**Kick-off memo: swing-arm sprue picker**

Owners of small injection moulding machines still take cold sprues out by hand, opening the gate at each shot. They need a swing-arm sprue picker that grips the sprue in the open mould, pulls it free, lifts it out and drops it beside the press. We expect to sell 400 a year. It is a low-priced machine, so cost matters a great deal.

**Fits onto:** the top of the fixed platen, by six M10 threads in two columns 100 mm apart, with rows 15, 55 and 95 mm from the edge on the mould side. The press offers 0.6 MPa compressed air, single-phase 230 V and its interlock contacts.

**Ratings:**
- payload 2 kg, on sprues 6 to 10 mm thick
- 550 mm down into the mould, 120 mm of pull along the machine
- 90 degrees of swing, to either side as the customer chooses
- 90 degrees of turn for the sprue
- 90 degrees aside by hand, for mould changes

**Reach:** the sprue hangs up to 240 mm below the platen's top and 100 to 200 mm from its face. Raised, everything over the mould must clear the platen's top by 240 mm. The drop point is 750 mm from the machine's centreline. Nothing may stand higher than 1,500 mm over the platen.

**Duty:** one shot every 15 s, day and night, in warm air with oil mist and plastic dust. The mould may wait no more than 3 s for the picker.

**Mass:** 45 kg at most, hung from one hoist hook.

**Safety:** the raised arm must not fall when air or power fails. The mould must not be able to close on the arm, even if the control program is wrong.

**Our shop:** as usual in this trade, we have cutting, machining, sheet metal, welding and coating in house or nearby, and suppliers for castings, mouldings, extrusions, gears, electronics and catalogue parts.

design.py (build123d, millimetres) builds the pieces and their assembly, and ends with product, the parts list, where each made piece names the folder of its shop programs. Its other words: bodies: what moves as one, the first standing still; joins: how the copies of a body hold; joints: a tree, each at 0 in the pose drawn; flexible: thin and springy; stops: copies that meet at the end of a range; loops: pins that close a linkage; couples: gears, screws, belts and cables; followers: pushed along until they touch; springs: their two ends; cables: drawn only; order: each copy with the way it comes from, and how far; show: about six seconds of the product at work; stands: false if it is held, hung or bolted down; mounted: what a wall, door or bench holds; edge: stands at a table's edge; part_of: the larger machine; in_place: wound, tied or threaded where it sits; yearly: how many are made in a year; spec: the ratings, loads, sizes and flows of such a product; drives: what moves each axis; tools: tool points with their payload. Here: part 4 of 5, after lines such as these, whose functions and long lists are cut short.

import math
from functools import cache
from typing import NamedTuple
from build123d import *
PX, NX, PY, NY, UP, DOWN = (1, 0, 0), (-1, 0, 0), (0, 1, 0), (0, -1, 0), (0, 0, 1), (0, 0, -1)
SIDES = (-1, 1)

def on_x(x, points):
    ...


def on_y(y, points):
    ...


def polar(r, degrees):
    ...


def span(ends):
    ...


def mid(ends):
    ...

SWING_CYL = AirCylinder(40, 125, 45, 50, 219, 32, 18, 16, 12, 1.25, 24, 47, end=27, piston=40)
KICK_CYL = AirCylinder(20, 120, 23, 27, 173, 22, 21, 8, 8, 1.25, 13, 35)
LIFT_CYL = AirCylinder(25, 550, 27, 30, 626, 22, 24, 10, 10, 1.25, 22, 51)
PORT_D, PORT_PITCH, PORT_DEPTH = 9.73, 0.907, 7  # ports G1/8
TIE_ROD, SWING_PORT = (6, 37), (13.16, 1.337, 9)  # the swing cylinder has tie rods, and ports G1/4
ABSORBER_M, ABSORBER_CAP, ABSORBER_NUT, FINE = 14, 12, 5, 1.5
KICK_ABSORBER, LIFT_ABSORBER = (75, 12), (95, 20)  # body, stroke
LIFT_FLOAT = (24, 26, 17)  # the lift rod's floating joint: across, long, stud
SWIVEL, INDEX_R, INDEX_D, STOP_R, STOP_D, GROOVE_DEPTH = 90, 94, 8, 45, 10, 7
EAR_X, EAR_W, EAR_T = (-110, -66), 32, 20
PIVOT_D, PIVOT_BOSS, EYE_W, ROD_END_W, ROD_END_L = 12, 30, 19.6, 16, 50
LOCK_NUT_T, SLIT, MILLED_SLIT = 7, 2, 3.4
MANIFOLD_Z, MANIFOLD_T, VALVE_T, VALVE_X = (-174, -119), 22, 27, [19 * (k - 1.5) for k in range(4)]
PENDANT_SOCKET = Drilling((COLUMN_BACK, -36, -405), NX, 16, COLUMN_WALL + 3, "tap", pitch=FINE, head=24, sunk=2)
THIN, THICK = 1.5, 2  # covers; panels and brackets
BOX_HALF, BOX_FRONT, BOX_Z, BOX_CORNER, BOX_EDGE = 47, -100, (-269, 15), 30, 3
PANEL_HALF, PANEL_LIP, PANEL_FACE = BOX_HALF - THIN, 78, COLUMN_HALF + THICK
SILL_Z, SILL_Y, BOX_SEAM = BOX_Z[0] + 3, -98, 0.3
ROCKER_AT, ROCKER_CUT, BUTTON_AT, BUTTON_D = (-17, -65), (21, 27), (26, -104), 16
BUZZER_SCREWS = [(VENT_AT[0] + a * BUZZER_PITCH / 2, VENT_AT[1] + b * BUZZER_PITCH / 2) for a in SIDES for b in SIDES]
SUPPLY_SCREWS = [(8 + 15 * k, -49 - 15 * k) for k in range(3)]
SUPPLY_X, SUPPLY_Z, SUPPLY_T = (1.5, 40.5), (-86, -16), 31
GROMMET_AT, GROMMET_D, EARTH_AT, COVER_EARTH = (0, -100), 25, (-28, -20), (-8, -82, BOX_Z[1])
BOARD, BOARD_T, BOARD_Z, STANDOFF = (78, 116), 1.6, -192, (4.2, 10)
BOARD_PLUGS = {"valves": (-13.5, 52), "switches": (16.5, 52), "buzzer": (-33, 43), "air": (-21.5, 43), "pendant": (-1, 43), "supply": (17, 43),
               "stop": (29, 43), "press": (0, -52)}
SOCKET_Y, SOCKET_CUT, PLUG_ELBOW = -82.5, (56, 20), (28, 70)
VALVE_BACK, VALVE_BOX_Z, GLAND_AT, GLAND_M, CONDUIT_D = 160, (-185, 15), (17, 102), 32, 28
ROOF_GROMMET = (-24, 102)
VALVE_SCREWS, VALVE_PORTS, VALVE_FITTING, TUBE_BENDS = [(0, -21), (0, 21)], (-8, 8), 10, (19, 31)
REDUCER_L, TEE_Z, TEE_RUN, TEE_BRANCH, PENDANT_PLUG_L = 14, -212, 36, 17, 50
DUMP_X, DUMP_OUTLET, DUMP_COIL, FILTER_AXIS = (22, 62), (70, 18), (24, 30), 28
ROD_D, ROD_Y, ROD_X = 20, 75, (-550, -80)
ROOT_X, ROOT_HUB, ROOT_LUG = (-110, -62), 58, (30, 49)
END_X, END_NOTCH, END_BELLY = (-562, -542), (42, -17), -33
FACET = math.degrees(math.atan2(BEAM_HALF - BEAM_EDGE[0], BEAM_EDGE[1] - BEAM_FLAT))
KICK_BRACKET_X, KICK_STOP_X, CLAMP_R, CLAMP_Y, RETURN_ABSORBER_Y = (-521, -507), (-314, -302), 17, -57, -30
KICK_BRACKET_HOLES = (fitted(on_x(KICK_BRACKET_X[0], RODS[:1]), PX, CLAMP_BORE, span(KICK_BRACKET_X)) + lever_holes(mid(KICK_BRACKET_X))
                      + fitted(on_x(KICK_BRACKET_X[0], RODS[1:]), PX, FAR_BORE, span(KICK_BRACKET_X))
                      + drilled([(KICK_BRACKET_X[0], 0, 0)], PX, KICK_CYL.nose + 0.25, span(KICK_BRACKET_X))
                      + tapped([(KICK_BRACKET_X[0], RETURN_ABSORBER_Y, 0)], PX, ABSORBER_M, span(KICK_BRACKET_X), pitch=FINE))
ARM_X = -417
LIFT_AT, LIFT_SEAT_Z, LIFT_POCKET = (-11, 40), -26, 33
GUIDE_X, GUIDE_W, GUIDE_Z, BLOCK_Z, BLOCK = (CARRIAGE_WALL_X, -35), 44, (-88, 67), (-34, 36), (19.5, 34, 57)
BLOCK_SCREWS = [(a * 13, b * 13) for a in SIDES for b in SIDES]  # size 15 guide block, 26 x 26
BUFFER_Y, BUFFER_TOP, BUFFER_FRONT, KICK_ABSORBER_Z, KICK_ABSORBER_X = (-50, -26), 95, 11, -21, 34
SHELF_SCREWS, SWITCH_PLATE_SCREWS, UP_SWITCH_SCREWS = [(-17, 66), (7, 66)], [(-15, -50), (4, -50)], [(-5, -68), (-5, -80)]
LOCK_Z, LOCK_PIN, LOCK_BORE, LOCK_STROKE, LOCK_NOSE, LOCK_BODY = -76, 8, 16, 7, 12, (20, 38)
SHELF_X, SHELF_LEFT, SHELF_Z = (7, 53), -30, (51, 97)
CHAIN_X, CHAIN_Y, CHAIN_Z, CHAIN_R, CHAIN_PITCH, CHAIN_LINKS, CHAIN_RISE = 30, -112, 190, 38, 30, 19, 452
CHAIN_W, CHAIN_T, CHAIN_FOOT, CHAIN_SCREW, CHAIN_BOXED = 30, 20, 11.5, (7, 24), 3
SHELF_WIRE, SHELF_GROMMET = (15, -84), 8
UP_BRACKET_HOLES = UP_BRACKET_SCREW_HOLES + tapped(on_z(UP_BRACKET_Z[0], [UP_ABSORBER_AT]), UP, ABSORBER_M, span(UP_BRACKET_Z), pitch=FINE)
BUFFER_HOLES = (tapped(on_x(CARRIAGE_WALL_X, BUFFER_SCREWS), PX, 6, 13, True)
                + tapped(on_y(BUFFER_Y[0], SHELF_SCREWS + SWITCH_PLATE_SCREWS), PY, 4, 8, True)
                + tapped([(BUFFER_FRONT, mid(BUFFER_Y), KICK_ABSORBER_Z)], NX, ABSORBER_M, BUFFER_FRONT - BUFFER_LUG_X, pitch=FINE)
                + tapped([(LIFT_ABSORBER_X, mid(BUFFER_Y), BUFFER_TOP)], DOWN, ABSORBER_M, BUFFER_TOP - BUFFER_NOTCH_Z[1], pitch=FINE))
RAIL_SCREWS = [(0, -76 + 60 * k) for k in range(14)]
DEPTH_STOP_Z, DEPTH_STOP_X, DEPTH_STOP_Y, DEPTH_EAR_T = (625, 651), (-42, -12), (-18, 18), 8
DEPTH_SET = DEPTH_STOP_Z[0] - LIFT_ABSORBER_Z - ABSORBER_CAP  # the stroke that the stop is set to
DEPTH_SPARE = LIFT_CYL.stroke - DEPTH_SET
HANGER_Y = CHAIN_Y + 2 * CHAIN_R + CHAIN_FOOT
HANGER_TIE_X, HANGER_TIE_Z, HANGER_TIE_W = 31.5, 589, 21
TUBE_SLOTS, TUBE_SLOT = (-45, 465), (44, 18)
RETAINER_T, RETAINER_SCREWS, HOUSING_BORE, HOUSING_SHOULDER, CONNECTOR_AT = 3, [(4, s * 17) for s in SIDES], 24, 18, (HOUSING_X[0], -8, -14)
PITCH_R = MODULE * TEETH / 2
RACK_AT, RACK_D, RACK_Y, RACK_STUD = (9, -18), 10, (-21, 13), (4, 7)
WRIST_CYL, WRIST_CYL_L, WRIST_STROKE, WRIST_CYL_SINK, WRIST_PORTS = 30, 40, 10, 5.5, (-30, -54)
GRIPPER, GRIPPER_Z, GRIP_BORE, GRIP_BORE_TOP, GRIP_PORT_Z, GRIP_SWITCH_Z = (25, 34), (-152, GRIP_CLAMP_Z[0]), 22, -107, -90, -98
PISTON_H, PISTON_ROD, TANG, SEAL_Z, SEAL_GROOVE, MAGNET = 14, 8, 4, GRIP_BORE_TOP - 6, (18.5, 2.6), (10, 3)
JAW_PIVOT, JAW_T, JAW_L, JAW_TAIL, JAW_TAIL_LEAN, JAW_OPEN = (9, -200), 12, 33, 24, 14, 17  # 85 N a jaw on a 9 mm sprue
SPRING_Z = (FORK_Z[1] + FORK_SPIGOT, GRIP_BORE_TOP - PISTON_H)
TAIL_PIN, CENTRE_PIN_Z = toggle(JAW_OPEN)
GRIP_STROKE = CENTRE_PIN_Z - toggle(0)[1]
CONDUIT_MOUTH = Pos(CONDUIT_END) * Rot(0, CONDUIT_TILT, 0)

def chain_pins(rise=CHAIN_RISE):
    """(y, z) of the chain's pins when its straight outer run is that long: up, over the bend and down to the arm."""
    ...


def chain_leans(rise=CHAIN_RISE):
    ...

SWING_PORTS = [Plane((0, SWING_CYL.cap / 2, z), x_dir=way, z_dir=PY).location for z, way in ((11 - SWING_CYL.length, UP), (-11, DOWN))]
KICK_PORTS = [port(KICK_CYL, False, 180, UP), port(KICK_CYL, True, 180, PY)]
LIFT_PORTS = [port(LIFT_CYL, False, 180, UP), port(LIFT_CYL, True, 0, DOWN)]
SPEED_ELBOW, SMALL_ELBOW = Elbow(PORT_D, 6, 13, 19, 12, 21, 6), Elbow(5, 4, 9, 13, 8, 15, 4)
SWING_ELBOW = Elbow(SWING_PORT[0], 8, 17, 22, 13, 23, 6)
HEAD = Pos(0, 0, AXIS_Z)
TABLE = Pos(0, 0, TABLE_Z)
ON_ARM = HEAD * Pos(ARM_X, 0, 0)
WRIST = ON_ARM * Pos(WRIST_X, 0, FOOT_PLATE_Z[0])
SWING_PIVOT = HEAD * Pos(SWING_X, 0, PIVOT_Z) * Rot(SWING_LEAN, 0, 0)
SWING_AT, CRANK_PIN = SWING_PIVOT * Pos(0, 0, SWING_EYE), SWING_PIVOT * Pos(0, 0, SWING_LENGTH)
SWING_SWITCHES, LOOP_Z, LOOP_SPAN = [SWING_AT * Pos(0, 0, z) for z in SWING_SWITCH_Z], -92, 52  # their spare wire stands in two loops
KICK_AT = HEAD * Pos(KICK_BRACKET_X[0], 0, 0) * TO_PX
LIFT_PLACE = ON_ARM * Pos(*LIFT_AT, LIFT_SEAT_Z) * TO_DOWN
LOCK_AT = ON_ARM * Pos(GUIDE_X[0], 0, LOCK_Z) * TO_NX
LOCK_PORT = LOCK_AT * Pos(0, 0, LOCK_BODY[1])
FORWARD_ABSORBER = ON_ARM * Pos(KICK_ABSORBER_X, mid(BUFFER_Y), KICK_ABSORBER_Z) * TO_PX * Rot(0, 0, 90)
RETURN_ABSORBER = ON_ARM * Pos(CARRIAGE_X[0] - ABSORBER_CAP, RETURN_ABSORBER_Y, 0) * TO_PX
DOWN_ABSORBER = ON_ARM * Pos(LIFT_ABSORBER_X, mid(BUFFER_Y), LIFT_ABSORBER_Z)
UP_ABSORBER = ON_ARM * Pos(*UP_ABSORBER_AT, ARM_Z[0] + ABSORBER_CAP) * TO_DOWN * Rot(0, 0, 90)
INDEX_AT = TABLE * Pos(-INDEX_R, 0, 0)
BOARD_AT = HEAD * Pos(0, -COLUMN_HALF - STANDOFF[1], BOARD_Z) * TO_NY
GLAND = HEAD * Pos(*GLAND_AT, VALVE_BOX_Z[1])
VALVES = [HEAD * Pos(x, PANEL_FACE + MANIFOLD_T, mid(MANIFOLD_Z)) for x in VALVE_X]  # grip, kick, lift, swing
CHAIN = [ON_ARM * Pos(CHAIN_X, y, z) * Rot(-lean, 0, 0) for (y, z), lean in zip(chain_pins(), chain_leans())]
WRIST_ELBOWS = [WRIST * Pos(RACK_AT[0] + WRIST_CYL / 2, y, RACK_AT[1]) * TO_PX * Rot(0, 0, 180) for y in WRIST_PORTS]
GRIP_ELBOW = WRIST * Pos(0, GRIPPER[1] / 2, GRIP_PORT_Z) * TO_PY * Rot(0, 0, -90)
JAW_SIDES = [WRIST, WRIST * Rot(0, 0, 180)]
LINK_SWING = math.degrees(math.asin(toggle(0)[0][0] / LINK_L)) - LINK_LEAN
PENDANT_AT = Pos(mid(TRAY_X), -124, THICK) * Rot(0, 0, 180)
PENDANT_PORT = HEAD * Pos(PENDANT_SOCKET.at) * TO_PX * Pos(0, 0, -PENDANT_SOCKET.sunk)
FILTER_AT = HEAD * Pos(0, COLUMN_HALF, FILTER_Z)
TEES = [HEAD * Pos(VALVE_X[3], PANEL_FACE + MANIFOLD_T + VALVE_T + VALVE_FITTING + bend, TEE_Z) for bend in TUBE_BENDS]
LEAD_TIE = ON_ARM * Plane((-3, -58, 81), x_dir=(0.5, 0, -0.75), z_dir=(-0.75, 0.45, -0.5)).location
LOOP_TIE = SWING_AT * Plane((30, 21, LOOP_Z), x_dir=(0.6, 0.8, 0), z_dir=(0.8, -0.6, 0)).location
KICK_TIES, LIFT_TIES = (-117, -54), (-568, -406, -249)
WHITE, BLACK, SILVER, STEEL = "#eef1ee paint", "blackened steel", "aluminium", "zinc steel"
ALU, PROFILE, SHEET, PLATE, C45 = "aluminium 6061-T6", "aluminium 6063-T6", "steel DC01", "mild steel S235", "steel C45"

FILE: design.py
MADE = {
    "Foot": (PLATE, WHITE), "Post": (PLATE, WHITE), "Turntable": (PLATE, WHITE), "King pin": (C45, BLACK), "Pendant tray": (SHEET, WHITE),
    "Column": ("aluminium A356", WHITE), "Swing shaft": ("alloy steel 42CrMo4", "steel"), "Bearing spacer": (PLATE, BLACK), "Bearing cap": (PLATE, WHITE),
    "Crank": (ALU, WHITE), "Pin spacer": (PLATE, BLACK), "Electric panel": (SHEET, WHITE), "Electric cover": (SHEET, WHITE),
    "Cover side": (SHEET, WHITE), "Valve panel": (SHEET, WHITE), "Valve cover": (SHEET, WHITE), "Control board": ("FR4", "green plastic"),
    "Root bracket": (ALU, WHITE), "End plate": (ALU, WHITE), "Guide rod": ("hardened shaft steel", "chrome"), "Beam cover": (PROFILE, WHITE),
    "Kick bracket": (ALU, SILVER), "Kick stop": (ALU, SILVER), "Carriage": (ALU, WHITE), "Guide plate": (ALU, SILVER),
    "Kick coupling": (C45, STEEL), "Absorber bracket": (ALU, SILVER), "Buffer plate": (ALU, WHITE),
    "Switch plate": (SHEET, STEEL), "Chain shelf": (SHEET, WHITE), "Chain box": (SHEET, WHITE),
    "Conduit holder": ("PA12", "black plastic"), "Arm": (PROFILE, SILVER), "Arm cap": ("aluminium 5052-H32", SILVER),
    "Depth stop": (ALU, SILVER), "Chain hanger": (SHEET, WHITE), "Foot plate": (ALU, SILVER), "Lock catch": (C45, STEEL),
    "Wrist housing": (ALU, SILVER), "Bearing retainer": (PLATE, BLACK), "Pinion shaft": ("alloy steel 42CrMo4", BLACK), "Rack": ("alloy steel 42CrMo4", BLACK),
    "Gripper clamp": (ALU, SILVER), "Gripper body": ("aluminium 7075-T6", "#8fc7b8 paint"), "Piston": ("stainless steel 303", "stainless steel"),
    "Spring": ("stainless steel 304", "stainless steel"), "Jaw fork": (ALU, SILVER), "Jaw": (C45, BLACK), "Link": (C45, BLACK),
    "Rack cup": ("phosphor bronze", "bronze"),
}


def n(piece, *numbers):
    """Copies by number: n("Pin", 3) is the first three, n("Pin", 2, 4) the second to the fourth."""
    first, last = numbers if len(numbers) == 2 else (1, numbers[0])
    return [f"{piece}-{k}" for k in range(first, last + 1)]


def one(*pieces):
    return [f"{piece}-1" for piece in pieces]


def standard(name, finish=BLACK):
    return {"bought": name, "finish": finish}


def unit(name, material, finish, grams, *threads):
    return {"bought": name, "material": material, "finish": finish, "grams": grams, "threads": [t for group in threads for t in group]}


def thread(male, d, pitch, points, way, length):
    return [{"male": male, "d": d, "pitch": pitch, "from": p, "to": tuple(Vector(p) + Vector(way) * length)} for p in points]


def axial(male, d, pitch, z0, z1):
    return thread(male, d, pitch, [(0, 0, z0)], UP, z1 - z0)


def cylinder_pieces(name, cyl, ports, grams, by_nose=True):
    kind, (d, pitch, depth) = ("short round", (PORT_D, PORT_PITCH, PORT_DEPTH)) if by_nose else ("cushioned magnetic tie-rod", SWING_PORT)
    sold = f"{kind} air cylinder, double acting, bore {cyl.bore} x stroke {cyl.stroke}, 1 MPa"
    threads = [thread(False, d, pitch, [tuple(p.position)], -p.z_axis.direction, depth) for p in ports]
    if by_nose:
        threads.append(axial(True, cyl.nose, FINE, 0, cyl.nose_length))
    return {f"{name} barrel": unit(sold, *(("stainless steel 304", "stainless steel") if by_nose else (ALU, SILVER)), grams[0], *threads),
            f"{name} rod": unit(sold, C45, "chrome", grams[1], axial(True, cyl.thread, cyl.pitch, cyl.reach - cyl.thread_length, cyl.reach))}


def absorber_pieces(name, size, grams):
    sold = f"hydraulic shock absorber M14x1.5, stroke {size[1]}, with return spring"
    return {f"{name} absorber": unit(sold, C45, BLACK, grams, axial(True, ABSORBER_M, FINE, 8 - size[0], 0)),
            f"{name} plunger": unit(sold, C45, BLACK, 10)}


def coupling(kind, size, cyl, grams):
    return unit(f"{kind} M{cyl.thread}x{cyl.pitch}", C45, STEEL, grams,
                axial(True, cyl.thread, cyl.pitch, -size[2], 0), axial(False, cyl.thread, cyl.pitch, size[1] - 13, size[1]))


def put(names, way, travel=40):
    return {"put": [names] if isinstance(names, str) else names, "from": tuple(way), "travel": travel}


def group(name, *steps):
    return {"group": name, "steps": list(steps)}


def joint(name, kind, on, moves, place, axis, limits=None, **more):
    return {"name": name, "type": kind, "on": on, "moves": moves, "at": tuple(place.position), "axis": tuple(axis),
            **({"range": limits} if limits else {}), **more}


PLANNED = {name: [t for h in holes if h.d == ABSORBER_M for t in thread(False, h.d, h.pitch, [h.at], h.way, h.depth)]
           for name, holes in (("Buffer plate", BUFFER_HOLES), ("Kick bracket", KICK_BRACKET_HOLES), ("Absorber bracket", UP_BRACKET_HOLES))}
CHAIN_SOLD, GUIDE_SOLD = "energy chain 15 x 20, pitch 30, R38, end brackets with M4 inserts", "linear guide, size 15 rail with two sealed blocks"
WRIST_SOLD, LOCK_SOLD = "compact air cylinder, bore 16 x stroke 10, adjustable", "air lock cylinder, extended by a spring of 35 to 42 N, bore 16 x stroke 7"
INDEX_SOLD, ROD_END_SOLD = "spring index plunger M16x1.5, 8 mm pin", "rod end bearing 12, female M12x1.25"
VALVE_SOLD = "double solenoid valve 5/3, closed centre, both coils at one end, G1/8, 24 V 1 W, with 6 mm push-in fittings"
KICK_NOSE_X = ARM_X + KICK_ABSORBER_X + ABSORBER_CAP  # the forward absorber, pressed in
FREE_LINKS = range(CHAIN_BOXED, CHAIN_LINKS)
SWING_WAY = SWING_PIVOT.z_axis.direction


def chain_body(k):
    return "carriage" if k < CHAIN_BOXED else "arm" if k == CHAIN_LINKS else f"chain link {k + 1}"


def chain_bends(rise=CHAIN_RISE):
    leans = chain_leans(rise)
    return [b - a for a, b in zip(leans, leans[1:])]


def stroke(start, end, seconds):
    """The arm's travel between two numbers of half links, with the chain rolling along; its end links find their own place."""
    steps, way, rest = [], 1 if end > start else -1, chain_bends()
    for k in range(start + way, end + way, way):
        rise = CHAIN_RISE - k * CHAIN_PITCH / 2
        bends = chain_bends(rise)
        move = {"lift": chain_pins()[-1][1] - chain_pins(rise)[-1][1], **{f"chain {i + 1}": bends[i] - rest[i] for i in FREE_LINKS[1:-1]}}
        steps.append({"move": move, "seconds": seconds / abs(end - start), "steady": True})
    return steps


def held(steps):
    """Each axis stays where the step before left it."""
    pose = {name: 0 for step in steps for name in step["move"]}
    return [{**step, "move": (pose := pose | step["move"])} for step in steps]


def via(body, place, *stations):
    """Stations of a cable, each a point and a heading in that place's own axes."""
    return [[body, tuple((place * Pos(p)).position), tuple(((place * Pos(way)).position - place.position).normalized())] for p, way in stations]


def cable(d, finish, *runs):
    return {"d": d, "finish": finish, "through": [station for run in runs for station in run]}


def beside(shift, *runs):
    """The way of one core of a twin lead."""
    return [[body, tuple(Vector(p) + Vector(way).cross(Vector(1, 1, 1)).normalized() * shift), way] for run in runs for body, p, way in run]


def into(body, place, size):
    return via(body, place, ((size.branch + 1, 0, size.branch_z), NX), ((size.branch - 8, 0, size.branch_z), NX))


def conduit(u, v, inside=0):
    """A lane of the conduit, from the valve box over its arch to the holder on the carriage."""
    arch = [("column", GLAND * Pos(0, 0, inside or -13) * Rot(0, 0, 90)), ("column", GLAND * Pos(0, 0, 28) * Rot(0, 0, 90)),
            ("frame", HEAD * Plane((-235, -14, 213), x_dir=(-0.42, 1, 0), z_dir=(-1, -0.42, 0)).location),
            *[("carriage", ON_ARM * CONDUIT_MOUTH * Plane((0, 0, z), x_dir=PY, z_dir=DOWN).location) for z in (15, 0)]]
    return [station for body, place in arch for station in via(body, place, ((u, v, 0), UP))]


def from_valve(k, side, way=1, fitting=0):
    """Out of a valve's fitting, and round a bend up or down the box."""
    z, mouth = VALVE_PORTS[side], VALVE_T + VALVE_FITTING + fitting
    bend = 14 if fitting else TUBE_BENDS[z * way < 0]
    return via("column", VALVES[k], ((0, mouth - 4, z), PY), ((0, mouth, z), PY), *[((0, mouth + bend, at), (0, 0, way)) for at in (z + way * bend, way * 52)])


def from_tee(k):
    """Out of a tee's branch, and up the box between the valves' tubes."""
    x = -VALVE_X[3] - 1
    return via("column", TEES[k], ((6 - TEE_BRANCH, 0, 0), NX), ((-TEE_BRANCH, 0, 0), NX), ((x, 0, -x - TEE_BRANCH), UP), ((x, 0, 112), UP))


def to_wrist(lane):
    """Through conduit and chain, and down the inside of the arm."""
    x, y = 4.3 * (lane - 1.5), 4.2 * (lane - 1.5)
    upper, lower = TUBE_SLOTS[1], TUBE_SLOTS[0]
    return (conduit(-3, x + 2) + via("carriage", ON_ARM, ((22 + x, -96, 102), (0.45, -1, 0)), ((CHAIN_X + x, CHAIN_Y, 125), UP), ((CHAIN_X + x, CHAIN_Y, CHAIN_Z), UP))
            + [s for k in range(CHAIN_BOXED - 1, CHAIN_LINKS + 1) for s in via(chain_body(k), CHAIN[k], ((x, 0, CHAIN_PITCH / 2), UP))]
            + via("arm", CHAIN[-1], ((x, 0, CHAIN_PITCH), UP))
            + via("arm", ON_ARM, *[((HANGER_TIE_X + x, HANGER_Y - 2.5, z), DOWN) for z in (HANGER_TIE_Z, 512)], ((20 + x / 2, y - 4, upper + 15), (-0.7, 0.5, -0.6)),
                  ((8, y, upper + 2), (-0.55, 0, -1)), ((0.5, y, upper - 25), DOWN), ((0.5, y, lower + 25), DOWN), ((13, y, lower - 6), (0.7, 0, -0.7))))


def plug(name, shift=0):
    x, y = BOARD_PLUGS[name]
    return via("column", BOARD_AT, ((x + shift, y, BOARD_T + 3), (0, 1 if y > 0 else -1, 0.4)))


def across_column(lane, sides=SIDES):
    """Through both grommets, from the electric box to the valve box."""
    x, z = polar(7.5, 226 - 34 * lane)
    return via("column", HEAD, *[((GROMMET_AT[0] + x, s * (PANEL_FACE + 3), GROMMET_AT[1] + z), PY) for s in sides])


def boxed(*stations):
    return via("column", HEAD, *stations)


TUBE, LEAD = "#dfe6e2 plastic", "black rubber"
KICK_TUBE_Z, LIFT_TUBE_X = KICK_CYL.tube / 2 + 3.2, LIFT_AT[0] - LIFT_CYL.tube / 2 - 3.2
KICK_TUBE_X = [KICK_BRACKET_X[0] + x for x in (4, 11)]  # the kick's tubes cross on top of its bracket, which may be set against the end plate
CABLES = [
    cable(CONDUIT_D, "black plastic", conduit(0, 0, 12)),
    # air: dump valve to manifold, then swing, kick, lift, lock, wrist and grip; each valve's lower port leads home
    cable(8, TUBE, via("column", FILTER_AT, *[((DUMP_OUTLET[0], FILTER_AXIS, DUMP_OUTLET[1] + z), UP) for z in (-6, 0)]),
          boxed(((26, 73, MANIFOLD_Z[0] - 14), (-0.2, -0.1, 1)))),
    *[cable(6, TUBE, from_valve(3, k, -1)) for k in (0, 1)],
    *[cable(6, TUBE, via("column", TEES[k], *[((0, 0, z - TEE_RUN / 2), DOWN) for z in (6, 0)]), boxed(*way),
            into("swing barrel", SWING_AT * SWING_PORTS[1 - k], SWING_ELBOW))
      for k, way in enumerate(([((54, 138, -252), (1, -0.2, 0)), ((96, 85, -243), (0.1, -1, 0.1))], [((62, 151, -260), (1, -0.1, -0.3)), ((98, 85, -285), (0, -1, -0.2))]))],
    *[cable(6, TUBE, from_valve(1, 1 - k), boxed(*[((ROOF_GROMMET[0] + 7 * k - 3.5, ROOF_GROMMET[1], z), UP) for z in (5, 22)]),
            via("frame", HEAD, ((-80, 30 - 7 * k, 42), (-1, 0, -0.2)), ((-120 - 7 * k, 68 - 3 * k, 18), (-0.4, 0.9, -0.3)),
                ((-130 - 7 * k, 88, 12), (-0.5, 0.8, -0.3)), ((-170, 103, 7 * k - 8), NX)),
            via("kick bracket", HEAD, ((KICK_TUBE_X[k] + 30, 103, 7 * k - 8), NX), ((KICK_TUBE_X[k], 87.5, 17), (0, -0.8, 0.6)),
                ((KICK_TUBE_X[k], 70, 24), (-0.1, -1, 0.15)), *last),
            into("kick bracket", KICK_AT * KICK_PORTS[k], SPEED_ELBOW))
      for k, last in enumerate(([((-544, 33, 26), (-0.5, -0.85, -0.15)), *[((KICK_BRACKET_X[0] + z, 0, KICK_TUBE_Z), NX) for z in KICK_TIES[::-1]]], []))],
    *[cable(6, TUBE, from_valve(2, 1 - k), conduit(8.5 - 6.3 * k, -3),
            via("carriage", ON_ARM, ((-8, -66 - 6.3 * k, 94), (-0.8, 0.1, -0.6)), ((-52, -52 - 4 * k, 52 - 7 * k), (-0.5, 0.6, -0.6)), ((-58, 0, 36 - 7 * k), PY), *last),
            into("carriage", LIFT_PLACE * LIFT_PORTS[k], SPEED_ELBOW))
      for k, last in enumerate(([((-45, 40, 70), (0.4, 0.1, 1)), *[((LIFT_TUBE_X, LIFT_AT[1], z), UP) for z in (140, LIFT_SEAT_Z - LIFT_TIES[0])]],
                                [((-58, 38, 29), PY), ((-30, 66, 36), (1, 0, 0.2)), ((2, 58, 36), (0.7, -0.6, -0.4))]))],
    cable(4, TUBE, boxed(((26, 73, MANIFOLD_Z[1] + 6), UP), ((26, 76, -70), UP)), conduit(6, 3),
          via("carriage", ON_ARM, ((-6, -60, 88), (-0.7, 0.1, -0.7)), ((-72, -48, 22), DOWN), ((-74, -44, -15), (-0.2, 0.4, -1))), into("carriage", LOCK_PORT, SMALL_ELBOW)),
    *[cable(4, TUBE, from_tee(k), to_wrist(1 - k), via("arm", ON_ARM, ((32, -16 - 16 * k, -72), (0.2, -0.7, -0.7))), into("arm", WRIST_ELBOWS[k], SMALL_ELBOW))
      for k in (0, 1)],
    cable(4, TUBE, from_valve(0, 1, fitting=REDUCER_L), to_wrist(2), via("arm", WRIST, ((31, 6, 12), (0, 0.5, -1)), ((23, 38, -14), (-0.8, 0.5, -0.3)), ((-12, 36, -38), (0, -0.4, -1))),
          into("hand", GRIP_ELBOW, SMALL_ELBOW)),
    # mains: live and neutral through the switch to the supply; earth to the panel's stud, and on to the supply and the cover's stud
    *[c for k, colour in enumerate(("brown plastic", "blue plastic")) for c in (
        cable(2.5, colour, boxed(((-24, -90 + 3 * k, SILL_Z + 8), UP), ((-41, -95 + 3 * k, -234), UP), ((-40, -93 + 3 * k, -85), UP), ((-27.5, -90 + 3 * k, -72), PX))),
        cable(2.5, colour, boxed(((-20, -90 + 3 * k, -51.5), UP), ((SUPPLY_X[0], -90 + 3 * k, -36), PX))))],
    cable(2.5, "green plastic", boxed(((-24, -84, SILL_Z + 8), UP), ((-41, -89, -236), UP), ((-40, -84, -80), UP), ((EARTH_AT[0], -65, EARTH_AT[1] - 4), (0, 0.3, 1)))),
    cable(2.5, "green plastic", boxed(((EARTH_AT[0] + 4, -65, EARTH_AT[1]), (1, -0.4, -0.2)), ((SUPPLY_X[0], -76, -27), (1, -0.3, -0.2)))),
    cable(2.5, "green plastic", boxed(((EARTH_AT[0], -65, EARTH_AT[1] + 4), (0, -0.5, 1)), ((COVER_EARTH[0] - 4, COVER_EARTH[1], COVER_EARTH[2] - 4), PX))),
    # 24 V: supply, stop button, buzzer, press interlocks and pendant, valves, switches
    cable(3.5, "red plastic", boxed(((15, -78, SUPPLY_Z[0]), DOWN), ((15, -78, -115), DOWN), ((16, -84, -138), DOWN)),
          via("column", BOARD_AT, ((*BOARD_PLUGS["supply"], BOARD_T + 3), (0, -0.4, -1)))),
    cable(4, LEAD, plug("stop"), boxed(((BUTTON_AT[0], -82, BUTTON_AT[1] - 7), UP))),
    cable(3, LEAD, plug("buzzer"), boxed(((-22, -87, -122), (0.3, -0.2, 1)))),
    cable(6, "grey plastic", plug("press"), boxed(((BOARD_PLUGS["press"][0], SOCKET_Y + 2, SILL_Z + 8), (0, -0.3, -1)))),
    cable(9, "grey plastic", boxed(((PLUG_ELBOW[0], SOCKET_Y, SILL_Z - PLUG_ELBOW[1]), PX), ((125, -80, -348), (1, 0.1, -0.4))),
          via("pedestal", Pos(), ((205, -25, 130), (0.1, 0.5, -1)), ((210, 90, 4.5), PY))),  # on to the press
    cable(5, "grey plastic", plug("pendant"), boxed(((0, -80.5, -124), UP)), across_column(9.4, (-1, -0.9)),
          boxed(((12, -36, -125), (0.5, 0.2, -1)), ((40, -36, -190), DOWN), ((40, -36, -385), DOWN)), via("column", PENDANT_PORT, ((0, 0, -10), UP))),
    cable(6, LEAD, via("column", PENDANT_PORT, ((0, 0, PENDANT_PLUG_L), UP)),
          via("pedestal", Pos(), ((185, -70, 140), (0.3, -0.5, -1))), via("pedestal", PENDANT_AT, ((-150, 0, 50), DOWN), ((-115, 0, 24), PX))),
    *[cable(3, LEAD, plug("valves", 7.5 * k - 11.25), across_column(k), boxed(((x / 2, 78, -75), (x / 60, 0, 1)), ((x, 90, -58), PY), ((x, 101, mid(MANIFOLD_Z) + 70), DOWN)))
      for k, x in enumerate(VALVE_X)],
    cable(3, LEAD, plug("air"), across_column(8), boxed(((24, 80, -110), PX), *[((41.5, y, z), way) for y, z, way in ((92, -112, PY), (110, -135, DOWN), (110, -188, DOWN))]),
          via("column", FILTER_AT, ((mid(DUMP_X), FILTER_AXIS + 32, DUMP_COIL[0] / 2), DOWN))),
    cable(3, LEAD, plug("switches", -8), across_column(4), boxed(((6, 80, -72), UP)), conduit(-9, 0),
          via("carriage", ON_ARM, ((*SHELF_WIRE, SHELF_Z[1] - THICK), (-0.1, 0, -1))), via("carriage", LEAD_TIE, ((0, 0, 0), UP)),
          via("carriage", ON_ARM, ((-30, -61, 62), (-1, 0, -0.7)), ((-68, -56, 22), DOWN), ((-68, -56, -25), DOWN),
              ((UP_SWITCH_SCREWS[0][0] - 9, -41, -72), PX))),
    cable(3, LEAD, plug("switches", -2.5), across_column(5), boxed(((12, 80, -72), UP)), to_wrist(3),
          via("arm", WRIST, ((29, 14, 14), (0, 0.6, -1)), ((18, 33, -9), (-1, 0.2, -0.3)), ((-12, 28, -13), (-1, -0.5, 0)),
              ((CONNECTOR_AT[0] - 3, CONNECTOR_AT[1] + 12, CONNECTOR_AT[2]), (0.2, -1, 0)))),
    cable(3, LEAD, via("arm", WRIST, ((CONNECTOR_AT[0] - 3, CONNECTOR_AT[1] - 6, CONNECTOR_AT[2] - 7), DOWN), ((-27, -22, -52), DOWN)),
          via("hand", WRIST, ((-15.5, 0, GRIP_SWITCH_Z + 7), (0.2, 0, -1)))),
    *[cable(1.5, "grey plastic", plug("switches", 2.5 * (3 - 2 * k + core)),
            beside(1.5 * core - 0.75, across_column(6 + k),
                   boxed(((26, 79, -100 - 3.5 * k), PX), ((42, 88 + 4 * k, -123), (0, 0.4, -1)), ((41.5, 96 + 4 * k, -188), DOWN),
                         ((88, 70, -218 - 4 * k), (0.6, -0.7, -0.2))),
                   via("swing barrel", LOOP_TIE, *[((0, 1.4 * s, z), UP) for z in (-3, 0, 3)]),
                   via("swing barrel", SWING_AT, ((52, 12, LOOP_Z + s * LOOP_SPAN / 2), (0, 0, s)), *last)),
            via("swing barrel", SWING_SWITCHES[k], (tuple(Vector(end) + Vector(step) * core), way)))
      for k, (s, last, end, step, way) in enumerate(((1, [], (24.5, 24, 7), (0, 0, -5), (-1, 0.3, -0.2)),
                                                     (-1, [((30, 22, LOOP_Z - LOOP_SPAN), (-0.7, 0.3, -1))], (19, 27, 11), (4, 0, 0), (-0.2, 0.1, -1))))
      for core in (0, 1)],
]

product = {
    "name": "Swing-arm sprue picker",
    "yearly": 400,
    "pieces": {
        **{name: {"folder": name.lower().replace(" ", "_"), "material": material, "finish": finish, "threads": PLANNED.get(name, [])}
           for name, (material, finish) in MADE.items()},
        **cylinder_pieces("Swing", SWING_CYL, SWING_PORTS, (620, 330), by_nose=False),
        **cylinder_pieces("Kick", KICK_CYL, KICK_PORTS, (160, 70)),
        **cylinder_pieces("Lift", LIFT_CYL, LIFT_PORTS, (430, 390)),
        **absorber_pieces("Kick", KICK_ABSORBER, 65),
        **absorber_pieces("Lift", LIFT_ABSORBER, 85),
        "Lift coupling": coupling("floating joint", LIFT_FLOAT, LIFT_CYL, 75),
        "Wrist barrel": unit(WRIST_SOLD, ALU, SILVER, 70, thread(False, 5, 0.8, [(RACK_AT[0] + WRIST_CYL / 2, y, RACK_AT[1]) for y in WRIST_PORTS], NX, 5)),
        "Wrist rod": unit(WRIST_SOLD, C45, BLACK, 35, thread(False, 4, 0.7, on_y(RACK_Y[0], [RACK_AT]), NY, RACK_STUD[1] + 2)),
        "Lock barrel": unit(LOCK_SOLD, ALU, SILVER, 25, axial(True, LOCK_NOSE, 1, -11, 0), axial(False, 5, 0.8, LOCK_BODY[1] - 5, LOCK_BODY[1])),
        "Lock pin": unit(LOCK_SOLD, C45, "chrome", 15),
        "Speed controller": unit("speed controller elbow G1/8 for 6 mm tube", "PBT-GF30", "white plastic", 18, axial(True, PORT_D, PORT_PITCH, -SPEED_ELBOW.stud, 0)),
        "Swing controller": unit("speed controller elbow G1/4 for 6 mm tube", "PBT-GF30", "white plastic", 30, axial(True, *SWING_PORT[:2], -SWING_ELBOW.stud, 0)),
        "Small elbow": unit("throttle elbow M5 for 4 mm tube", "PBT-GF30", "white plastic", 6, axial(True, 5, 0.8, -SMALL_ELBOW.stud, 0)),
        "Rod end": unit(ROD_END_SOLD, C45, STEEL, 85, axial(False, 12, SWING_CYL.pitch, -ROD_END_L, 22 - ROD_END_L)),
        "Rod end ball": unit(ROD_END_SOLD, "bearing steel 100Cr6", "chrome", 25),
        "Rail": unit(GUIDE_SOLD, "bearing steel 100Cr6", "steel", 1000),
        "Guide block": unit(GUIDE_SOLD, "bearing steel 100Cr6", "steel", 150, thread(False, 4, 0.7, on_x(GUIDE_X[1], BLOCK_SCREWS), PX, 6)),
        "Ball bushing": unit("sealed linear ball bushing LM20UU, 20 x 32 x 42", "bearing steel 100Cr6", "steel", 87),
        "Rack bush": unit("wrapped bronze and PTFE bush ISO 3547 10 x 12 x 15", "phosphor bronze", "bronze", 4),
        "Rod bush": unit("wrapped bronze and PTFE bush ISO 3547 8 x 10 x 15", "phosphor bronze", "bronze", 3.3),
        "Jaw pin": unit("hardened dowel pin ISO 8734 4x24", "bearing steel 100Cr6", "steel", 2.3),
        "Link pin": unit("hardened dowel pin ISO 8734 4x12", "bearing steel 100Cr6", "steel", 1.2),
        "King clip": {**unit("circlip DIN 471 30 x 1.5", "spring steel", BLACK, 4), "flexible": True},
        "Swivel lever": unit("ratchet clamp lever M16x30, flat, with internal hexagon", "zinc", "black paint", 300, axial(True, 16, 2, -30, 0)),
        "Clamp lever": unit("ratchet clamp lever M6x30", "zinc", "black paint", 50, axial(True, 6, 1, -30, 0)),
        "Lever washer": unit("heavy washer DIN 6340 M16", C45, BLACK, 64),
        "Index body": unit(INDEX_SOLD, C45, BLACK, 35, axial(True, 16, FINE, 1, EAR_T)),
        "Index pin": unit(INDEX_SOLD, C45, BLACK, 25),
        "Shaft nut": unit("lock nut KM5, M25x1.5", C45, BLACK, 28, axial(False, 25, FINE, 0, LOCK_NUT_T)),
        "Nose nut": unit("cylinder nose nut M22x1.5", C45, STEEL, 19, axial(False, 22, FINE, 0, 7)),
        "Absorber nut": unit("absorber lock nut M14x1.5", C45, BLACK, 6, axial(False, ABSORBER_M, FINE, 0, ABSORBER_NUT)),
        "Root key": unit("parallel key DIN 6885 A 10x8x36", C45, "steel", 21),
        "Crank key": unit("parallel key DIN 6885 A 8x7x25", C45, "steel", 10),
        "Pivot screw": unit("shoulder screw ISO 7379 12x20, M10, with locking patch", "alloy steel 42CrMo4", BLACK, 44, axial(True, 10, 1.5, -16, 0)),
        "Thrust washer": unit("spacer washer 15 x 19 x 4", C45, "steel", 3.3),
        "Chain link": unit(CHAIN_SOLD, "PA6", "black plastic", 8),
        **{name: unit(CHAIN_SOLD, "PA6", "black plastic", 9,
                      thread(False, 4, 0.7, [(s * CHAIN_SCREW[0], -CHAIN_FOOT, way * CHAIN_SCREW[1]) for s in SIDES], PY, 6))
           for name, way in (("Chain foot", -1), ("Chain head", 1))},
        "Kick tie": unit("cable tie 4.8 x 120", "PA6", "black plastic", 1),
        "Lift tie": unit("cable tie 4.8 x 140", "PA6", "black plastic", 1),
        **{name: unit("cable tie 2.5 x 100", "PA6", "black plastic", 0.2) for name in ("Lead tie", "Loop tie", "Hanger tie")},
        "Swing switch": unit("reed switch 24 V with tie-rod clip", "PA6", "black plastic", 10),
        "Up switch": unit("inductive proximity switch 24 V, PNP, 5 mm on all metals (factor 1)", "ABS", "black plastic", 25, thread(False, 3, 0.5, on_y(BUFFER_Y[0], UP_SWITCH_SCREWS), PY, 8)),
        "Grip switch": unit("reed switch 24 V, screw mounted", "ABS", "#b9d8cf plastic", 4),
        "Wrist connector": unit("three-pin connector pair, keyed, screw mounted, 24 V", "PA6", "black plastic", 4),
        "Power supply": unit("enclosed power supply 230 V to 24 V 25 W with fuse", ALU, SILVER, 140,
                             thread(False, 3, 0.5, on_y(BOX_FRONT + THIN, SUPPLY_SCREWS), PY, 6)),
        "Buzzer": unit("panel buzzer 24 V 0.5 W", "ABS", "black plastic", 16, thread(False, 3, 0.5, on_y(BOX_FRONT + THIN, BUZZER_SCREWS), PY, 6)),
        "Mains switch": unit("snap-in rocker switch, two-pole, 250 V 6 A", "PA6 V0", "black plastic", 12),
        "Stop button": unit("latching stop button 16 mm, two normally closed contacts, 24 V 3 A", "PC", "#a01828 plastic", 10, axial(True, BUTTON_D, 1, -12, 0)),
        "Button nut": unit("panel nut M16x1", "brass C360", STEEL, 3, axial(False, BUTTON_D, 1, 0, 3)),
        "Press socket": unit("heavy-duty connector socket, size 10A, 15 pins and earth, 250 V 10 A", "PC V0", "black plastic", 90),
        "Press plug": unit("heavy-duty connector plug with hood, elbow gland and latches, size 10A", "PC V0", "black plastic", 140),
        "Pendant": unit("hand pendant 24 V 2 W with display, keypad, reset key and two-contact stop button", "ABS", "black plastic", 450),
        "Pendant socket": unit("panel connector M12, A-coded, 12 pins, 30 V 1.5 A, for an M16x1.5 hole", "brass C360", STEEL, 18,
                               axial(True, PENDANT_SOCKET.d, FINE, -10, 0), axial(True, 12, 1, 3, 14)),
        "Pendant plug": unit("cable connector M12, A-coded, 12 pins, 30 V 1.5 A", "PA6", "black plastic", 15, axial(False, 12, 1, 5, 14)),
        "Grommet": unit("grommet for a 25 mm hole", "rubber", "black rubber", 1.5),
        "Shelf grommet": unit("grommet for an 8 mm hole", "rubber", "black rubber", 0.5),
        "Conduit gland": unit("conduit gland M32x1.5 for 28 mm conduit", "PA6", "black plastic", 18, axial(True, GLAND_M, FINE, -11, 0)),
        "Gland nut": unit("gland lock nut M32x1.5", "PA6", "black plastic", 4, axial(False, GLAND_M, FINE, 0, 6)),
        "Manifold": unit("valve manifold, four stations, with silencers", ALU, SILVER, 210,
                         thread(False, 3, 0.5, [(x0 + x, PANEL_FACE + MANIFOLD_T, mid(MANIFOLD_Z) + z) for x0 in VALVE_X for x, z in VALVE_SCREWS], NY, 10)),
        "Valve": unit(VALVE_SOLD, ALU, SILVER, 150),
        "Swing valve": unit(VALVE_SOLD, ALU, SILVER, 150),
        "Dump valve": unit("soft-start and dump valve 3/2, G1/4, 24 V 1 W, with silencer, 8 mm elbow and inlet pressure switch 0.4 MPa", ALU, "dark grey paint", 260,
                           thread(False, *SWING_PORT[:2], [(DUMP_X[0], FILTER_AXIS, 0)], PX, SWING_PORT[2] + 1)),
        "Tee": unit("push-in reducing tee, run 6 mm, branch 4 mm", "PBT-GF30", "white plastic", 6),
        "Reducer": unit("plug-in reducer, 6 mm stem to 4 mm tube", "PBT-GF30", "white plastic", 2),
        "Port plug": unit("blanking plug for a 6 mm push-in fitting", "PBT-GF30", "white plastic", 1),
        "Filter regulator": unit("air filter-regulator G1/4 with gauge and bracket, 1 MPa", ALU, "dark grey paint", 300,
                                 thread(True, *SWING_PORT[:2], [(20, FILTER_AXIS, 0)], PX, DUMP_X[0] + SWING_PORT[2] - 20)),
        **{f"{name} {part} ring": standard(f"BEARING {number}", "steel") for part in ("outer", "inner")
           for name, number in (("Swing", 6205), ("Rear", 6005), ("Wrist", 6902), ("Upper", 6900))},
        **{name: standard(size) for name, size in {  # on the moving links they go in with medium thread-locker
            "Cap screw": "ISO10642 M4x12", "Crank screw": "ISO4762 M8x25", "Crank bolt": "ISO4017 M12x60", "Crank washer": "ISO7089 M12",
            "Crank nut": "ISO7040 M12", "Panel screw": "ISO7380 M5x10", "Box screw": "ISO7380 M4x6", "Supply screw": "ISO7380 M3x6",
            "Socket screw": "ISO7380 M3x8", "Manifold screw": "ISO4762 M4x25", "Valve screw": "ISO4762 M3x35", "Root screw": "ISO4762 M8x25",
            "Rod screw": "ISO4762 M8x20", "Beam screw": "ISO7380 M4x10", "Guide screw": "ISO4762 M6x20", "Block screw": "ISO4762 M4x12",
            "Buffer screw": "ISO4762 M6x20", "Plate screw": "ISO4762 M4x8", "Holder screw": "TAPPING 4.2x13", "Chain screw": "ISO7380 M4x6",
            "Rail screw": "ISO4762 M4x12", "Limit screw": "ISO4762 M4x5", "Depth screw": "ISO4762 M6x30", "Hanger screw": "ISO7380 M4x8",
            "Arm screw": "ISO4762 M5x16", "Catch screw": "ISO4762 M4x16", "Long wrist screw": "ISO4762 M4x35", "Short wrist screw": "ISO4762 M4x16",
            "Tray screw": "ISO7380 M6x10", "Barrel screw": "ISO4762 M3x40", "Clamp screw": "ISO4762 M4x20", "Fork screw": "ISO4762 M3x12",
            "Crown plug": "ISO4026 M12x10", "Pivot washer": "ISO7089 M10", "Retainer screw": "ISO10642 M3x10", "Bracket screw": "ISO4762 M5x20"}.items()},
        **{name: standard(size, STEEL) for name, size in {
            "Stop dowel": "ISO2338 10x24", "Rod end nut": "ISO4035 M12x1.25", "Lift rod nut": "ISO4035 M10x1.25", "Standoff": "STANDOFF M3x10",
            "Board screw": "ISO7380 M3x6", "Buzzer screw": "ISO7380 M3x6", "Earth stud": "STUD M4x10", "Earth nut": "ISO4032 M4",
            "Switch screw": "ISO7380 M3x8", "Top screw": "ISO7380 M5x12", "Grip switch screw": "ISO7380 M3x10", "Magnet": "MAGNET 10x3",
            "Guide dowel": "ISO2338 5x20", "Box nut": "CLINCH M4", "Socket nut": "CLINCH M3", "Kick rod nut": "ISO4035 M8"}.items()},
        "Piston seal": {**standard("ORING 18x2", "black rubber"), "material": "rubber NBR"},
    },
    "bodies": {
        "pedestal": one("Foot", "Post", "Turntable", "Pendant tray", "Pendant") + n("Tray screw", 2),
        "column": one("Column", "King pin", "Stop dowel", "Lever washer", "Swivel lever", "Index body", "Pivot screw", "Pivot washer",
                      "King clip", "Crown plug", "Pendant socket", "Pendant plug", "Swing outer ring", "Rear outer ring",
                      "Electric panel", "Electric cover", "Cover side", "Swing valve", "Port plug", "Reducer", "Dump valve",
                      "Valve panel", "Valve cover", "Control board", "Power supply", "Buzzer", "Mains switch", "Stop button",
                      "Button nut", "Press socket", "Press plug", "Manifold", "Filter regulator", "Conduit gland", "Gland nut")
        + n("Tee", 2) + n("Bearing cap", 2) + n("Cap screw", 8) + n("Panel screw", 10) + n("Box screw", 8) + n("Grommet", 3)
        + n("Standoff", 4) + n("Board screw", 4) + n("Supply screw", 3) + n("Buzzer screw", 4) + n("Socket screw", 4) + n("Manifold screw", 4)
        + n("Valve", 3) + n("Valve screw", 8) + n("Box nut", 8) + n("Socket nut", 4) + n("Earth stud", 2) + n("Earth nut", 2),
        "index pin": one("Index pin"),
        "swing barrel": one("Swing barrel", "Loop tie") + n("Swing switch", 2) + n("Swing controller", 2),
        "swing rod": one("Swing rod", "Rod end", "Rod end nut"),
        "frame": one("Swing shaft", "Bearing spacer", "Root key", "Crank key", "Crank", "Crank screw", "Crank bolt", "Rod end ball", "Pin spacer",
                     "Crank washer", "Crank nut", "Root bracket", "Root screw", "End plate", "Swing inner ring", "Rear inner ring")
        + n("Shaft nut", 2) + n("Guide rod", 2) + n("Rod screw", 4) + n("Beam cover", 2) + n("Beam screw", 12),
        "kick bracket": one("Kick bracket", "Clamp lever", "Kick barrel", "Nose nut") + ["Kick absorber-2", "Absorber nut-2"]
        + n("Kick tie", 2) + n("Speed controller", 2),
        "kick stop": ["Kick stop-1", "Clamp lever-2"],
        "carriage": one("Carriage", "Kick rod", "Kick coupling", "Kick absorber", "Lift absorber", "Absorber nut", "Guide plate", "Buffer plate",
                        "Lift barrel", "Lock barrel", "Small elbow", "Switch plate", "Up switch", "Chain shelf", "Chain box", "Conduit holder", "Chain foot")
        + ["Lift absorber-2", "Nose nut-2", "Kick rod nut-1", "Shelf grommet-1", "Absorber bracket-1", "Lead tie-1"] + n("Absorber nut", 3, 5) + n("Bracket screw", 2)
        + n("Ball bushing", 4) + n("Guide dowel", 2) + n("Guide screw", 4) + n("Guide block", 2) + n("Block screw", 8) + n("Buffer screw", 2)
        + n("Lift tie", 3) + n("Speed controller", 3, 4) + n("Switch screw", 2) + n("Plate screw", 4) + n("Holder screw", 2) + n("Chain screw", 2)
        + n("Chain link", CHAIN_BOXED),
        "forward plunger": ["Kick plunger-1"],
        "return plunger": ["Kick plunger-2"],
        "down plunger": one("Lift plunger"),
        "up plunger": ["Lift plunger-2"],
        "lock pin": one("Lock pin"),
        "arm": one("Arm", "Arm cap", "Rail", "Limit screw", "Chain hanger", "Chain head", "Foot plate", "Lock catch", "Lift rod", "Lift coupling",
                   "Wrist housing", "Wrist barrel", "Bearing retainer", "Wrist connector", "Wrist outer ring", "Upper outer ring", "Rack bush", "Rack cup", "Hanger tie")
        + ["Grip switch screw-2"] + n("Lift rod nut", 2) + n("Retainer screw", 2)
        + n("Top screw", 2) + n("Rail screw", len(RAIL_SCREWS)) + n("Hanger screw", 2) + n("Chain screw", 3, 4) + n("Arm screw", 2) + n("Catch screw", 2)
        + n("Long wrist screw", 2) + n("Short wrist screw", 2) + n("Barrel screw", 4) + n("Small elbow", 2, 3),
        "depth stop": one("Depth stop") + n("Depth screw", 2),
        "rack": one("Rack", "Wrist rod"),
        "hand": one("Pinion shaft", "Wrist inner ring", "Upper inner ring", "Thrust washer", "Gripper clamp", "Gripper body", "Grip switch", "Grip switch screw",
                    "Jaw fork", "Rod bush", "Spring") + ["Small elbow-4"] + n("Clamp screw", 2) + n("Fork screw", 2) + n("Jaw pin", 2),
        "piston": one("Piston", "Piston seal", "Magnet") + ["Link pin-3"],
        **{f"jaw {k}": [f"Jaw-{k}", f"Link pin-{k}"] for k in (1, 2)},
        **{f"link {k}": [f"Link-{k}"] for k in (1, 2)},
        **{chain_body(k): [f"Chain link-{k + 1}"] for k in FREE_LINKS},
    },

    "joins": [
        ["Post-1", "Foot-1", "weld"], ["Turntable-1", "Post-1", "weld"],  # MIG fillets
        ["Cover side-1", "Electric cover-1", "weld"], ["Chain box-1", "Chain shelf-1", "weld"],  # TIG, dressed
        ["Stop dowel-1", "Column-1", "press"], ["Earth stud-2", "Cover side-1", "press"],
        *[[c, "Electric panel-1", "press"] for c in ["Earth stud-1"] + n("Standoff", 4) + n("Box nut", 4) + n("Socket nut", 4)],
        *[[c, "Valve panel-1", "press"] for c in n("Box nut", 5, 8)],  # studs, standoffs and nuts clinch into the sheet
        *[[*one(piece, seat), "press"] for piece, seat in (  # the rear inner ring is a push fit, clamped endwise by the lock nuts
            ("Swing outer ring", "Column"), ("Rear outer ring", "Column"), ("Swing inner ring", "Swing shaft"),
            ("Wrist outer ring", "Wrist housing"), ("Upper outer ring", "Wrist housing"), ("Wrist inner ring", "Pinion shaft"),
            ("Upper inner ring", "Pinion shaft"), ("Rack bush", "Wrist housing"), ("Rack cup", "Wrist housing"), ("Rod bush", "Jaw fork"))],
        *[[c, "Carriage-1", "press"] for c in n("Ball bushing", 4) + n("Guide dowel", 2)],
        *[[f"{piece}-{k}", seat, "press"] for k in (1, 2) for piece, seat in (("Jaw pin", "Jaw fork-1"), ("Link pin", f"Jaw-{k}"))],
        ["King clip-1", "King pin-1", "snap"], ["Pendant-1", "Pendant tray-1", "rests"],
        ["Link pin-3", "Piston-1", "press"], ["Magnet-1", "Piston-1", "glue"],
        ["Root bracket-1", "Swing shaft-1", "clamp"], ["Crank-1", "Swing shaft-1", "clamp"],
        ["Gripper clamp-1", "Pinion shaft-1", "clamp"], ["Gripper clamp-1", "Gripper body-1", "clamp"],
        *[[c, "Swing barrel-1", "clamp"] for c in n("Swing switch", 2)],
        *[[link, under, "snap"] for link, under in zip(n("Chain link", CHAIN_BOXED), ["Chain foot-1"] + n("Chain link", CHAIN_BOXED))],
        *[[c, "Kick barrel-1", "tie"] for c in n("Kick tie", 2)], *[[c, "Lift barrel-1", "tie"] for c in n("Lift tie", 3)],
        ["Mains switch-1", "Electric cover-1", "snap"], ["Shelf grommet-1", "Chain shelf-1", "snap"],
        ["Press plug-1", "Press socket-1", "press"],  # pushed on by hand and latched by its two levers
        ["Port plug-1", "Valve-1", "press"], ["Reducer-1", "Valve-1", "press"],  # the fittings' collets grip them
        ["Grommet-1", "Electric panel-1", "snap"], *[[c, "Valve panel-1", "snap"] for c in n("Grommet", 2, 3)],
    ],
    # Not joints here: the turn of the levers and bolts that clamp swivel, kick and depth settings; the crank pin's place in its slot, which sets
    # 60 to 90 deg of swing to either side; and the small settings of absorbers, switches and wrist stroke
    "joints": [
        joint("swivel", "hinge", "pedestal", "column", TABLE, DOWN, [0, SWIVEL], after={"index": 9}, holds_by=["Column-1", "Turntable-1"]),
        joint("index", "slide", "column", "index pin", INDEX_AT, UP, [0, 9]),
        joint("swing", "hinge", "column", "frame", HEAD, NX, [0, 90]),
        joint("swing pivot", "hinge", "column", "swing barrel", SWING_PIVOT, PX),
        joint("swing stroke", "slide", "swing barrel", "swing rod", SWING_AT, SWING_WAY, [0, SWING_CYL.stroke]),
        joint("kick setting", "slide", "frame", "kick stop", HEAD * Pos(mid(KICK_STOP_X), -ROD_Y, 0), PX,
              [KICK_NOSE_X - KICK_STOP_X[0], ROOT_X[0] - KICK_STOP_X[1]], holds_by=["Kick stop-1", "Guide rod-1"]),
        joint("kick position", "slide", "frame", "kick bracket", HEAD * Pos(mid(KICK_BRACKET_X), -ROD_Y, 0), PX,
              [END_X[1] - KICK_BRACKET_X[0], ROOT_X[0] - span(KICK_STOP_X) - KICK_NOSE_X], after={"kick setting": ROOT_X[0] - KICK_STOP_X[1]},
              holds_by=["Kick bracket-1", "Guide rod-1"]),
        joint("kick", "slide", "kick bracket", "carriage", ON_ARM, PX, [0, KICK_CYL.stroke],
              after={"kick setting": KICK_NOSE_X + KICK_CYL.stroke - KICK_STOP_X[0]}),
        joint("forward absorber", "slide", "carriage", "forward plunger", FORWARD_ABSORBER, PX, [-KICK_ABSORBER[1], 0]),
        joint("return absorber", "slide", "kick bracket", "return plunger", RETURN_ABSORBER, PX, [0, KICK_ABSORBER[1]]),
        joint("down absorber", "slide", "carriage", "down plunger", DOWN_ABSORBER, UP, [-LIFT_ABSORBER[1], 0]),
        joint("up absorber", "slide", "carriage", "up plunger", UP_ABSORBER, DOWN, [0, LIFT_ABSORBER[1]]),
        joint("lock", "slide", "carriage", "lock pin", LOCK_AT, NX, [0, LOCK_STROKE]),
        joint("lift", "slide", "carriage", "arm", ON_ARM, DOWN, [0, LIFT_CYL.stroke], after={"lock": LOCK_STROKE, "depth setting": DEPTH_SPARE}),
        joint("depth setting", "slide", "arm", "depth stop", ON_ARM * Pos(-17, 0, mid(DEPTH_STOP_Z)), UP, [-DEPTH_SET, DEPTH_SPARE],
              holds_by=["Depth stop-1", "Rail-1"]),
        joint("wrist", "hinge", "arm", "hand", WRIST, UP, [0, 90]),
        joint("rack", "slide", "arm", "rack", WRIST * Pos(RACK_AT[0], 0, RACK_AT[1]), PY, [0, WRIST_STROKE]),
        joint("grip", "slide", "hand", "piston", WRIST * Pos(0, 0, SEAL_Z), DOWN, [0, GRIP_STROKE]),
        *[joint(f"link {k}", "hinge", "piston", f"link {k}", WRIST * Pos(0, 0, CENTRE_PIN_Z), side.x_axis.direction, [0, LINK_SWING])
          for k, side in enumerate(JAW_SIDES, 1)],
        *[joint(f"jaw {k}", "hinge", "hand", f"jaw {k}", side * Pos(0, *JAW_PIVOT), -side.x_axis.direction, [0, JAW_OPEN])
          for k, side in enumerate(JAW_SIDES, 1)],
        *[joint(f"chain {k + 1}", "hinge", chain_body(k + 1), chain_body(k), CHAIN[k + 1], PX, [-5 - chain_bends()[k], 48 - chain_bends()[k]], limp=True)
          for k in reversed(FREE_LINKS)],
    ],
    "stops": [  # swing, kick, lift, lock and wrist end inside their cylinders, or sooner at the stops that are set
        *[{"joint": "swivel", "at": at, "between": ["Stop dowel-1", "Turntable-1"]} for at in (0, SWIVEL)],
        {"joint": "grip", "at": 0, "between": ["Piston-1", "Gripper body-1"]},
        {"joint": "grip", "at": GRIP_STROKE, "between": ["Piston-1", "Jaw fork-1"]},
    ],
    "loops": [
        {"between": ["swing rod", "frame"], "at": tuple(CRANK_PIN.position), "axis": PX},
        *[{"between": [f"link {k}", f"jaw {k}"], "at": tuple((side * Pos(0, *TAIL_PIN)).position), "axis": PX} for k, side in enumerate(JAW_SIDES, 1)],
        {"between": [chain_body(CHAIN_BOXED), "carriage"], "at": tuple(CHAIN[CHAIN_BOXED].position), "axis": PX},
    ],
    # The rack drives the pinion; the ratio is the same either way
    "couples": [{"follows": "rack", "drive": "wrist", "ratio": math.radians(PITCH_R), "between": ["Rack-1", "Pinion shaft-1"]}],
    "followers": [
        {"joint": "forward absorber", "between": ["Kick plunger-1", "Kick stop-1"], "toward": 1},
        {"joint": "return absorber", "between": ["Kick plunger-2", "Carriage-1"], "toward": 1},
        {"joint": "down absorber", "between": ["Lift plunger-1", "Depth stop-1"], "toward": 1},
        {"joint": "up absorber", "between": ["Lift plunger-2", "Foot plate-1"], "toward": 1},
    ],
    "springs": [{"copy": "Spring-1", "from": ["hand", tuple((WRIST * Pos(0, 0, SPRING_Z[0])).position)],
                 "to": ["piston", tuple((WRIST * Pos(0, 0, SPRING_Z[1])).position)]}],
    # rated: at 0.49 MPa, on the stroke that bears the load, less any return spring; peak: at 0.6 MPa.
    # The swing's torque changes with the crank: 30 N m upright, where weight asks next to nothing, 55 half way, and 44 swung out,
    # where the extended arm and its payload ask 30. The least of them stands here
    # The lock has no valve of its own: the manifold's pressure draws it back, and its spring throws it when the dump valve vents, or at 0.23 MPa;
    "drives": [
        {"joint": "swing", "by": one("Swing barrel", "Swing rod"), "rated": 30, "peak": 37, "speed": 130},
        {"joint": "kick", "by": one("Kick barrel", "Kick rod"), "rated": 129, "peak": 158, "speed": 500},
        {"joint": "lift", "by": one("Lift barrel", "Lift rod"), "rated": 202, "peak": 247, "speed": 1400},
        {"joint": "lock", "by": one("Lock barrel", "Lock pin"), "rated": 32, "peak": 48, "speed": 100},
        {"joint": "wrist", "by": one("Wrist barrel", "Wrist rod"), "rated": 0.47, "peak": 0.58, "speed": 300},
        {"joint": "grip", "by": one("Gripper body", "Piston"), "rated": 149, "peak": 191, "speed": 60},
    ],
    "tools": [{"on": "Jaw fork-1", "at": tuple((WRIST * Pos(0, 0, JAW_PIVOT[1] - JAW_L + 8)).position), "payload_kg": 2}],
    # Air, 0.49 MPa, about 9 NL a cycle: G1/4 inlet, filter-regulator, dump valve, 8 mm tube, manifold. Valve-1 feeds the gripper through a reducer
    #   (its other port is plugged), Valve-2 the kick, Valve-3 the lift, the swing valve swing and wrist together through two reducing tees.
    #   Without current all four stand in their closed centre: each axis halts on its trapped air, the jaws keep their load, the dump valve
    #   vents the manifold and the lock throws. Air comes back softly. The arm-up switch itself drives the lift's raising coil unless the lowering
    #   one is driven, so the cylinder carries the arm before the lock lets go; nothing else moves until its coil is driven.
    # 230 V, 0.2 A: press connector, mains switch (two-pole), fused power supply; earth to the panel's stud, the supply and the cover's stud.
    # 24 V, 1 A: power supply, board J1, fuse F1. It feeds the switches (J4), the buzzer (J5), the pendant (J7) and the 5 V regulator (28 to 66 mA).
    # STOP, 24 V: after the stops of the press (J2), the box (J6) and the pendant (J7), in series. It feeds K1 (mould may close) and K4 (ejector may go).
    #   The second contacts of the two buttons lie in the press's own stop loop, which so stays shut while the picker is switched off.
    # VALVES, 24 V, 0.3 A: from STOP through the pressure switch (J9) and the self-holding relay K2, which only the pendant's reset key pulls in again.
    #   It feeds the dump valve (J9) and the eight valve coils (J3, 42 mA each, a lead of three cores to each valve), which Q1 to Q8 sink.
    # K3 is fed straight from the arm-up or the swung-out switch, and its contact lies in series with K1's: no program can close the mould on the arm.
    # Inputs: arm up, sprue gripped, swung in and swung out (J4, a lead of two cores each, three for arm up); mould open, gate shut, ejector forward
    #   and press in automatic (J2, from the press connector); STOP, VALVES, and the second contacts of K1 and K3.
    "cables": CABLES,
    "order": [
        {"put": ["Foot-1"]}, put("Post-1", UP), put("Turntable-1", UP), put("King pin-1", DOWN, 200), put("King clip-1", UP),
        group("head",
              {"put": ["Column-1"]}, put("Stop dowel-1", DOWN), put(one("Index body", "Index pin"), UP), put("Pendant socket-1", PX)),
        put("@head", UP, 60), put("Lever washer-1", NY, 100),
        {"put": ["Swivel lever-1"], "path": [(0, 0, 33), (0, -120, 0)]}, put("Crown plug-1", UP),
        group("shaft",
              {"put": ["Swing shaft-1"]}, put(one("Swing outer ring", "Swing inner ring"), PX, 200)),
        put("@shaft", NX, 200), put("Bearing cap-1", NX, 70), put(n("Cap screw", 4), NX),
        put("Bearing spacer-1", PX, 180), put(one("Rear outer ring", "Rear inner ring"), PX, 70),
        put("Bearing cap-2", PX, 60), put(n("Cap screw", 5, 8), PX), put("Shaft nut-1", PX, 60), put("Shaft nut-2", PX, 60),
        put(one("Crank key", "Root key"), PY),
        group("swing cylinder",
              {"put": one("Swing barrel", "Swing rod")}, put("Rod end nut-1", SWING_WAY), put(one("Rod end", "Rod end ball"), SWING_WAY),
              put(n("Swing controller", 2) + n("Swing switch", 2), SWING_PIVOT.y_axis.direction),
              put("Crank bolt-1", NX, 70), put("Pin spacer-1", PX, 50)),
        put("Pivot washer-1", PX), put("@swing cylinder", PX), put("Pivot screw-1", PX, 50), put("Crank-1", PX, 50), put("Crank screw-1", NY),
        put("Crank washer-1", PX), put("Crank nut-1", PX),
        group("guide",
              {"put": ["Guide plate-1"]}, put(n("Guide block", 2), PX), put(n("Block screw", 8), NX)),
        group("buffers",
              {"put": ["Buffer plate-1"]}, put(one("Kick absorber", "Kick plunger"), PX, 70), put("Absorber nut-1", PX, 60), put("Absorber nut-5", NX, 50),
              put(one("Lift absorber", "Lift plunger"), UP, 100), put("Absorber nut-3", UP, 60), put("Switch plate-1", NY), put(n("Plate screw", 2), NY),
              put("Up switch-1", PY), put(n("Switch screw", 2), NY)),
        group("carriage",
              {"put": ["Carriage-1"]}, put(n("Ball bushing", 2) + n("Guide dowel", 2), NX), put(n("Ball bushing", 3, 4), PX), put("Kick coupling-1", PX),
              put("@guide", PX, 140), put(n("Guide screw", 4), NX), put("@buffers", PX, 90), put(n("Buffer screw", 2), NX)),
        group("kick drive",
              {"put": ["Kick bracket-1"]}, put(one("Kick barrel", "Kick rod"), NX), put("Nose nut-1", PX), put("Kick rod nut-1", PX),
              put(["Kick absorber-2", "Kick plunger-2"], PX, 70), put("Absorber nut-2", PX), put(n("Speed controller", 2), UP)),
        group("frame",
              {"put": ["Root bracket-1"]}, put(n("Guide rod", 2), NX), put(n("Rod screw", 2), PX)),
        put("@frame", NX, 70), put("Root screw-1", NY), put("Kick stop-1", NX, 270), put("@carriage", NX, 200), put("@kick drive", NX, 90),
        put(n("Clamp lever", 2), UP), put("End plate-1", NX, 170), put(n("Rod screw", 3, 4), NX), put("Beam cover-1", NY), put("Beam cover-2", PY),
        *[put(n("Beam screw", 3 * k + 1, 3 * k + 3), (0, *polar(1, a))) for k, a in enumerate((180 - FACET, 180 + FACET, -FACET, FACET))],
        group("arm",
              {"put": ["Arm-1"]}, put("Rail-1", NX), put(n("Rail screw", len(RAIL_SCREWS)), NX), put("Depth stop-1", UP, 110), put(n("Depth screw", 2), PY),
              put("Limit screw-1", NX), put("Arm cap-1", UP), put(n("Top screw", 2), UP), put("Chain hanger-1", PX), put(n("Hanger screw", 2), PX),
              put("Chain head-1", NY), put(n("Chain screw", 3, 4), PY)),
        put(one("Lift barrel", "Lift rod"), UP, 120), put("Nose nut-2", DOWN, 50), put("Lift rod nut-1", DOWN), put("Speed controller-3", NX),
        put("Speed controller-4", PX), put("Absorber bracket-1", DOWN), put(n("Bracket screw", 2), DOWN),
        put(["Lift absorber-2", "Lift plunger-2"], DOWN, 80), put("Absorber nut-4", DOWN, 70), put("@arm", UP, 250),
        group("foot",
              {"put": ["Foot plate-1"]}, put("Lift coupling-1", UP), put("Lift rod nut-2", DOWN), put("Lock catch-1", UP), put(n("Catch screw", 2), DOWN)),
        put("@foot", DOWN, 60), put(n("Arm screw", 2), DOWN), put(one("Lock barrel", "Lock pin"), NX), put("Small elbow-1", NX),
        group("wrist",
              {"put": ["Wrist housing-1"]}, put(one("Upper outer ring", "Upper inner ring"), DOWN, 50), put("Rack bush-1", NY), put("Rack cup-1", PY),
              group("wrist drive", {"put": one("Wrist barrel", "Wrist rod")}, put("Rack-1", PY), put(n("Small elbow", 2, 3), PX)),
              put("@wrist drive", NY), put(n("Barrel screw", 4), NY, 60),
              group("wrist shaft", {"put": ["Pinion shaft-1"]}, put(one("Wrist outer ring", "Wrist inner ring"), DOWN)), put("@wrist shaft", DOWN, 50),
              put("Wrist connector-1", NX), put("Grip switch screw-2", NX)),
        put("@wrist", DOWN), put(n("Long wrist screw", 2), DOWN, 100), put(n("Short wrist screw", 2), UP, 20),
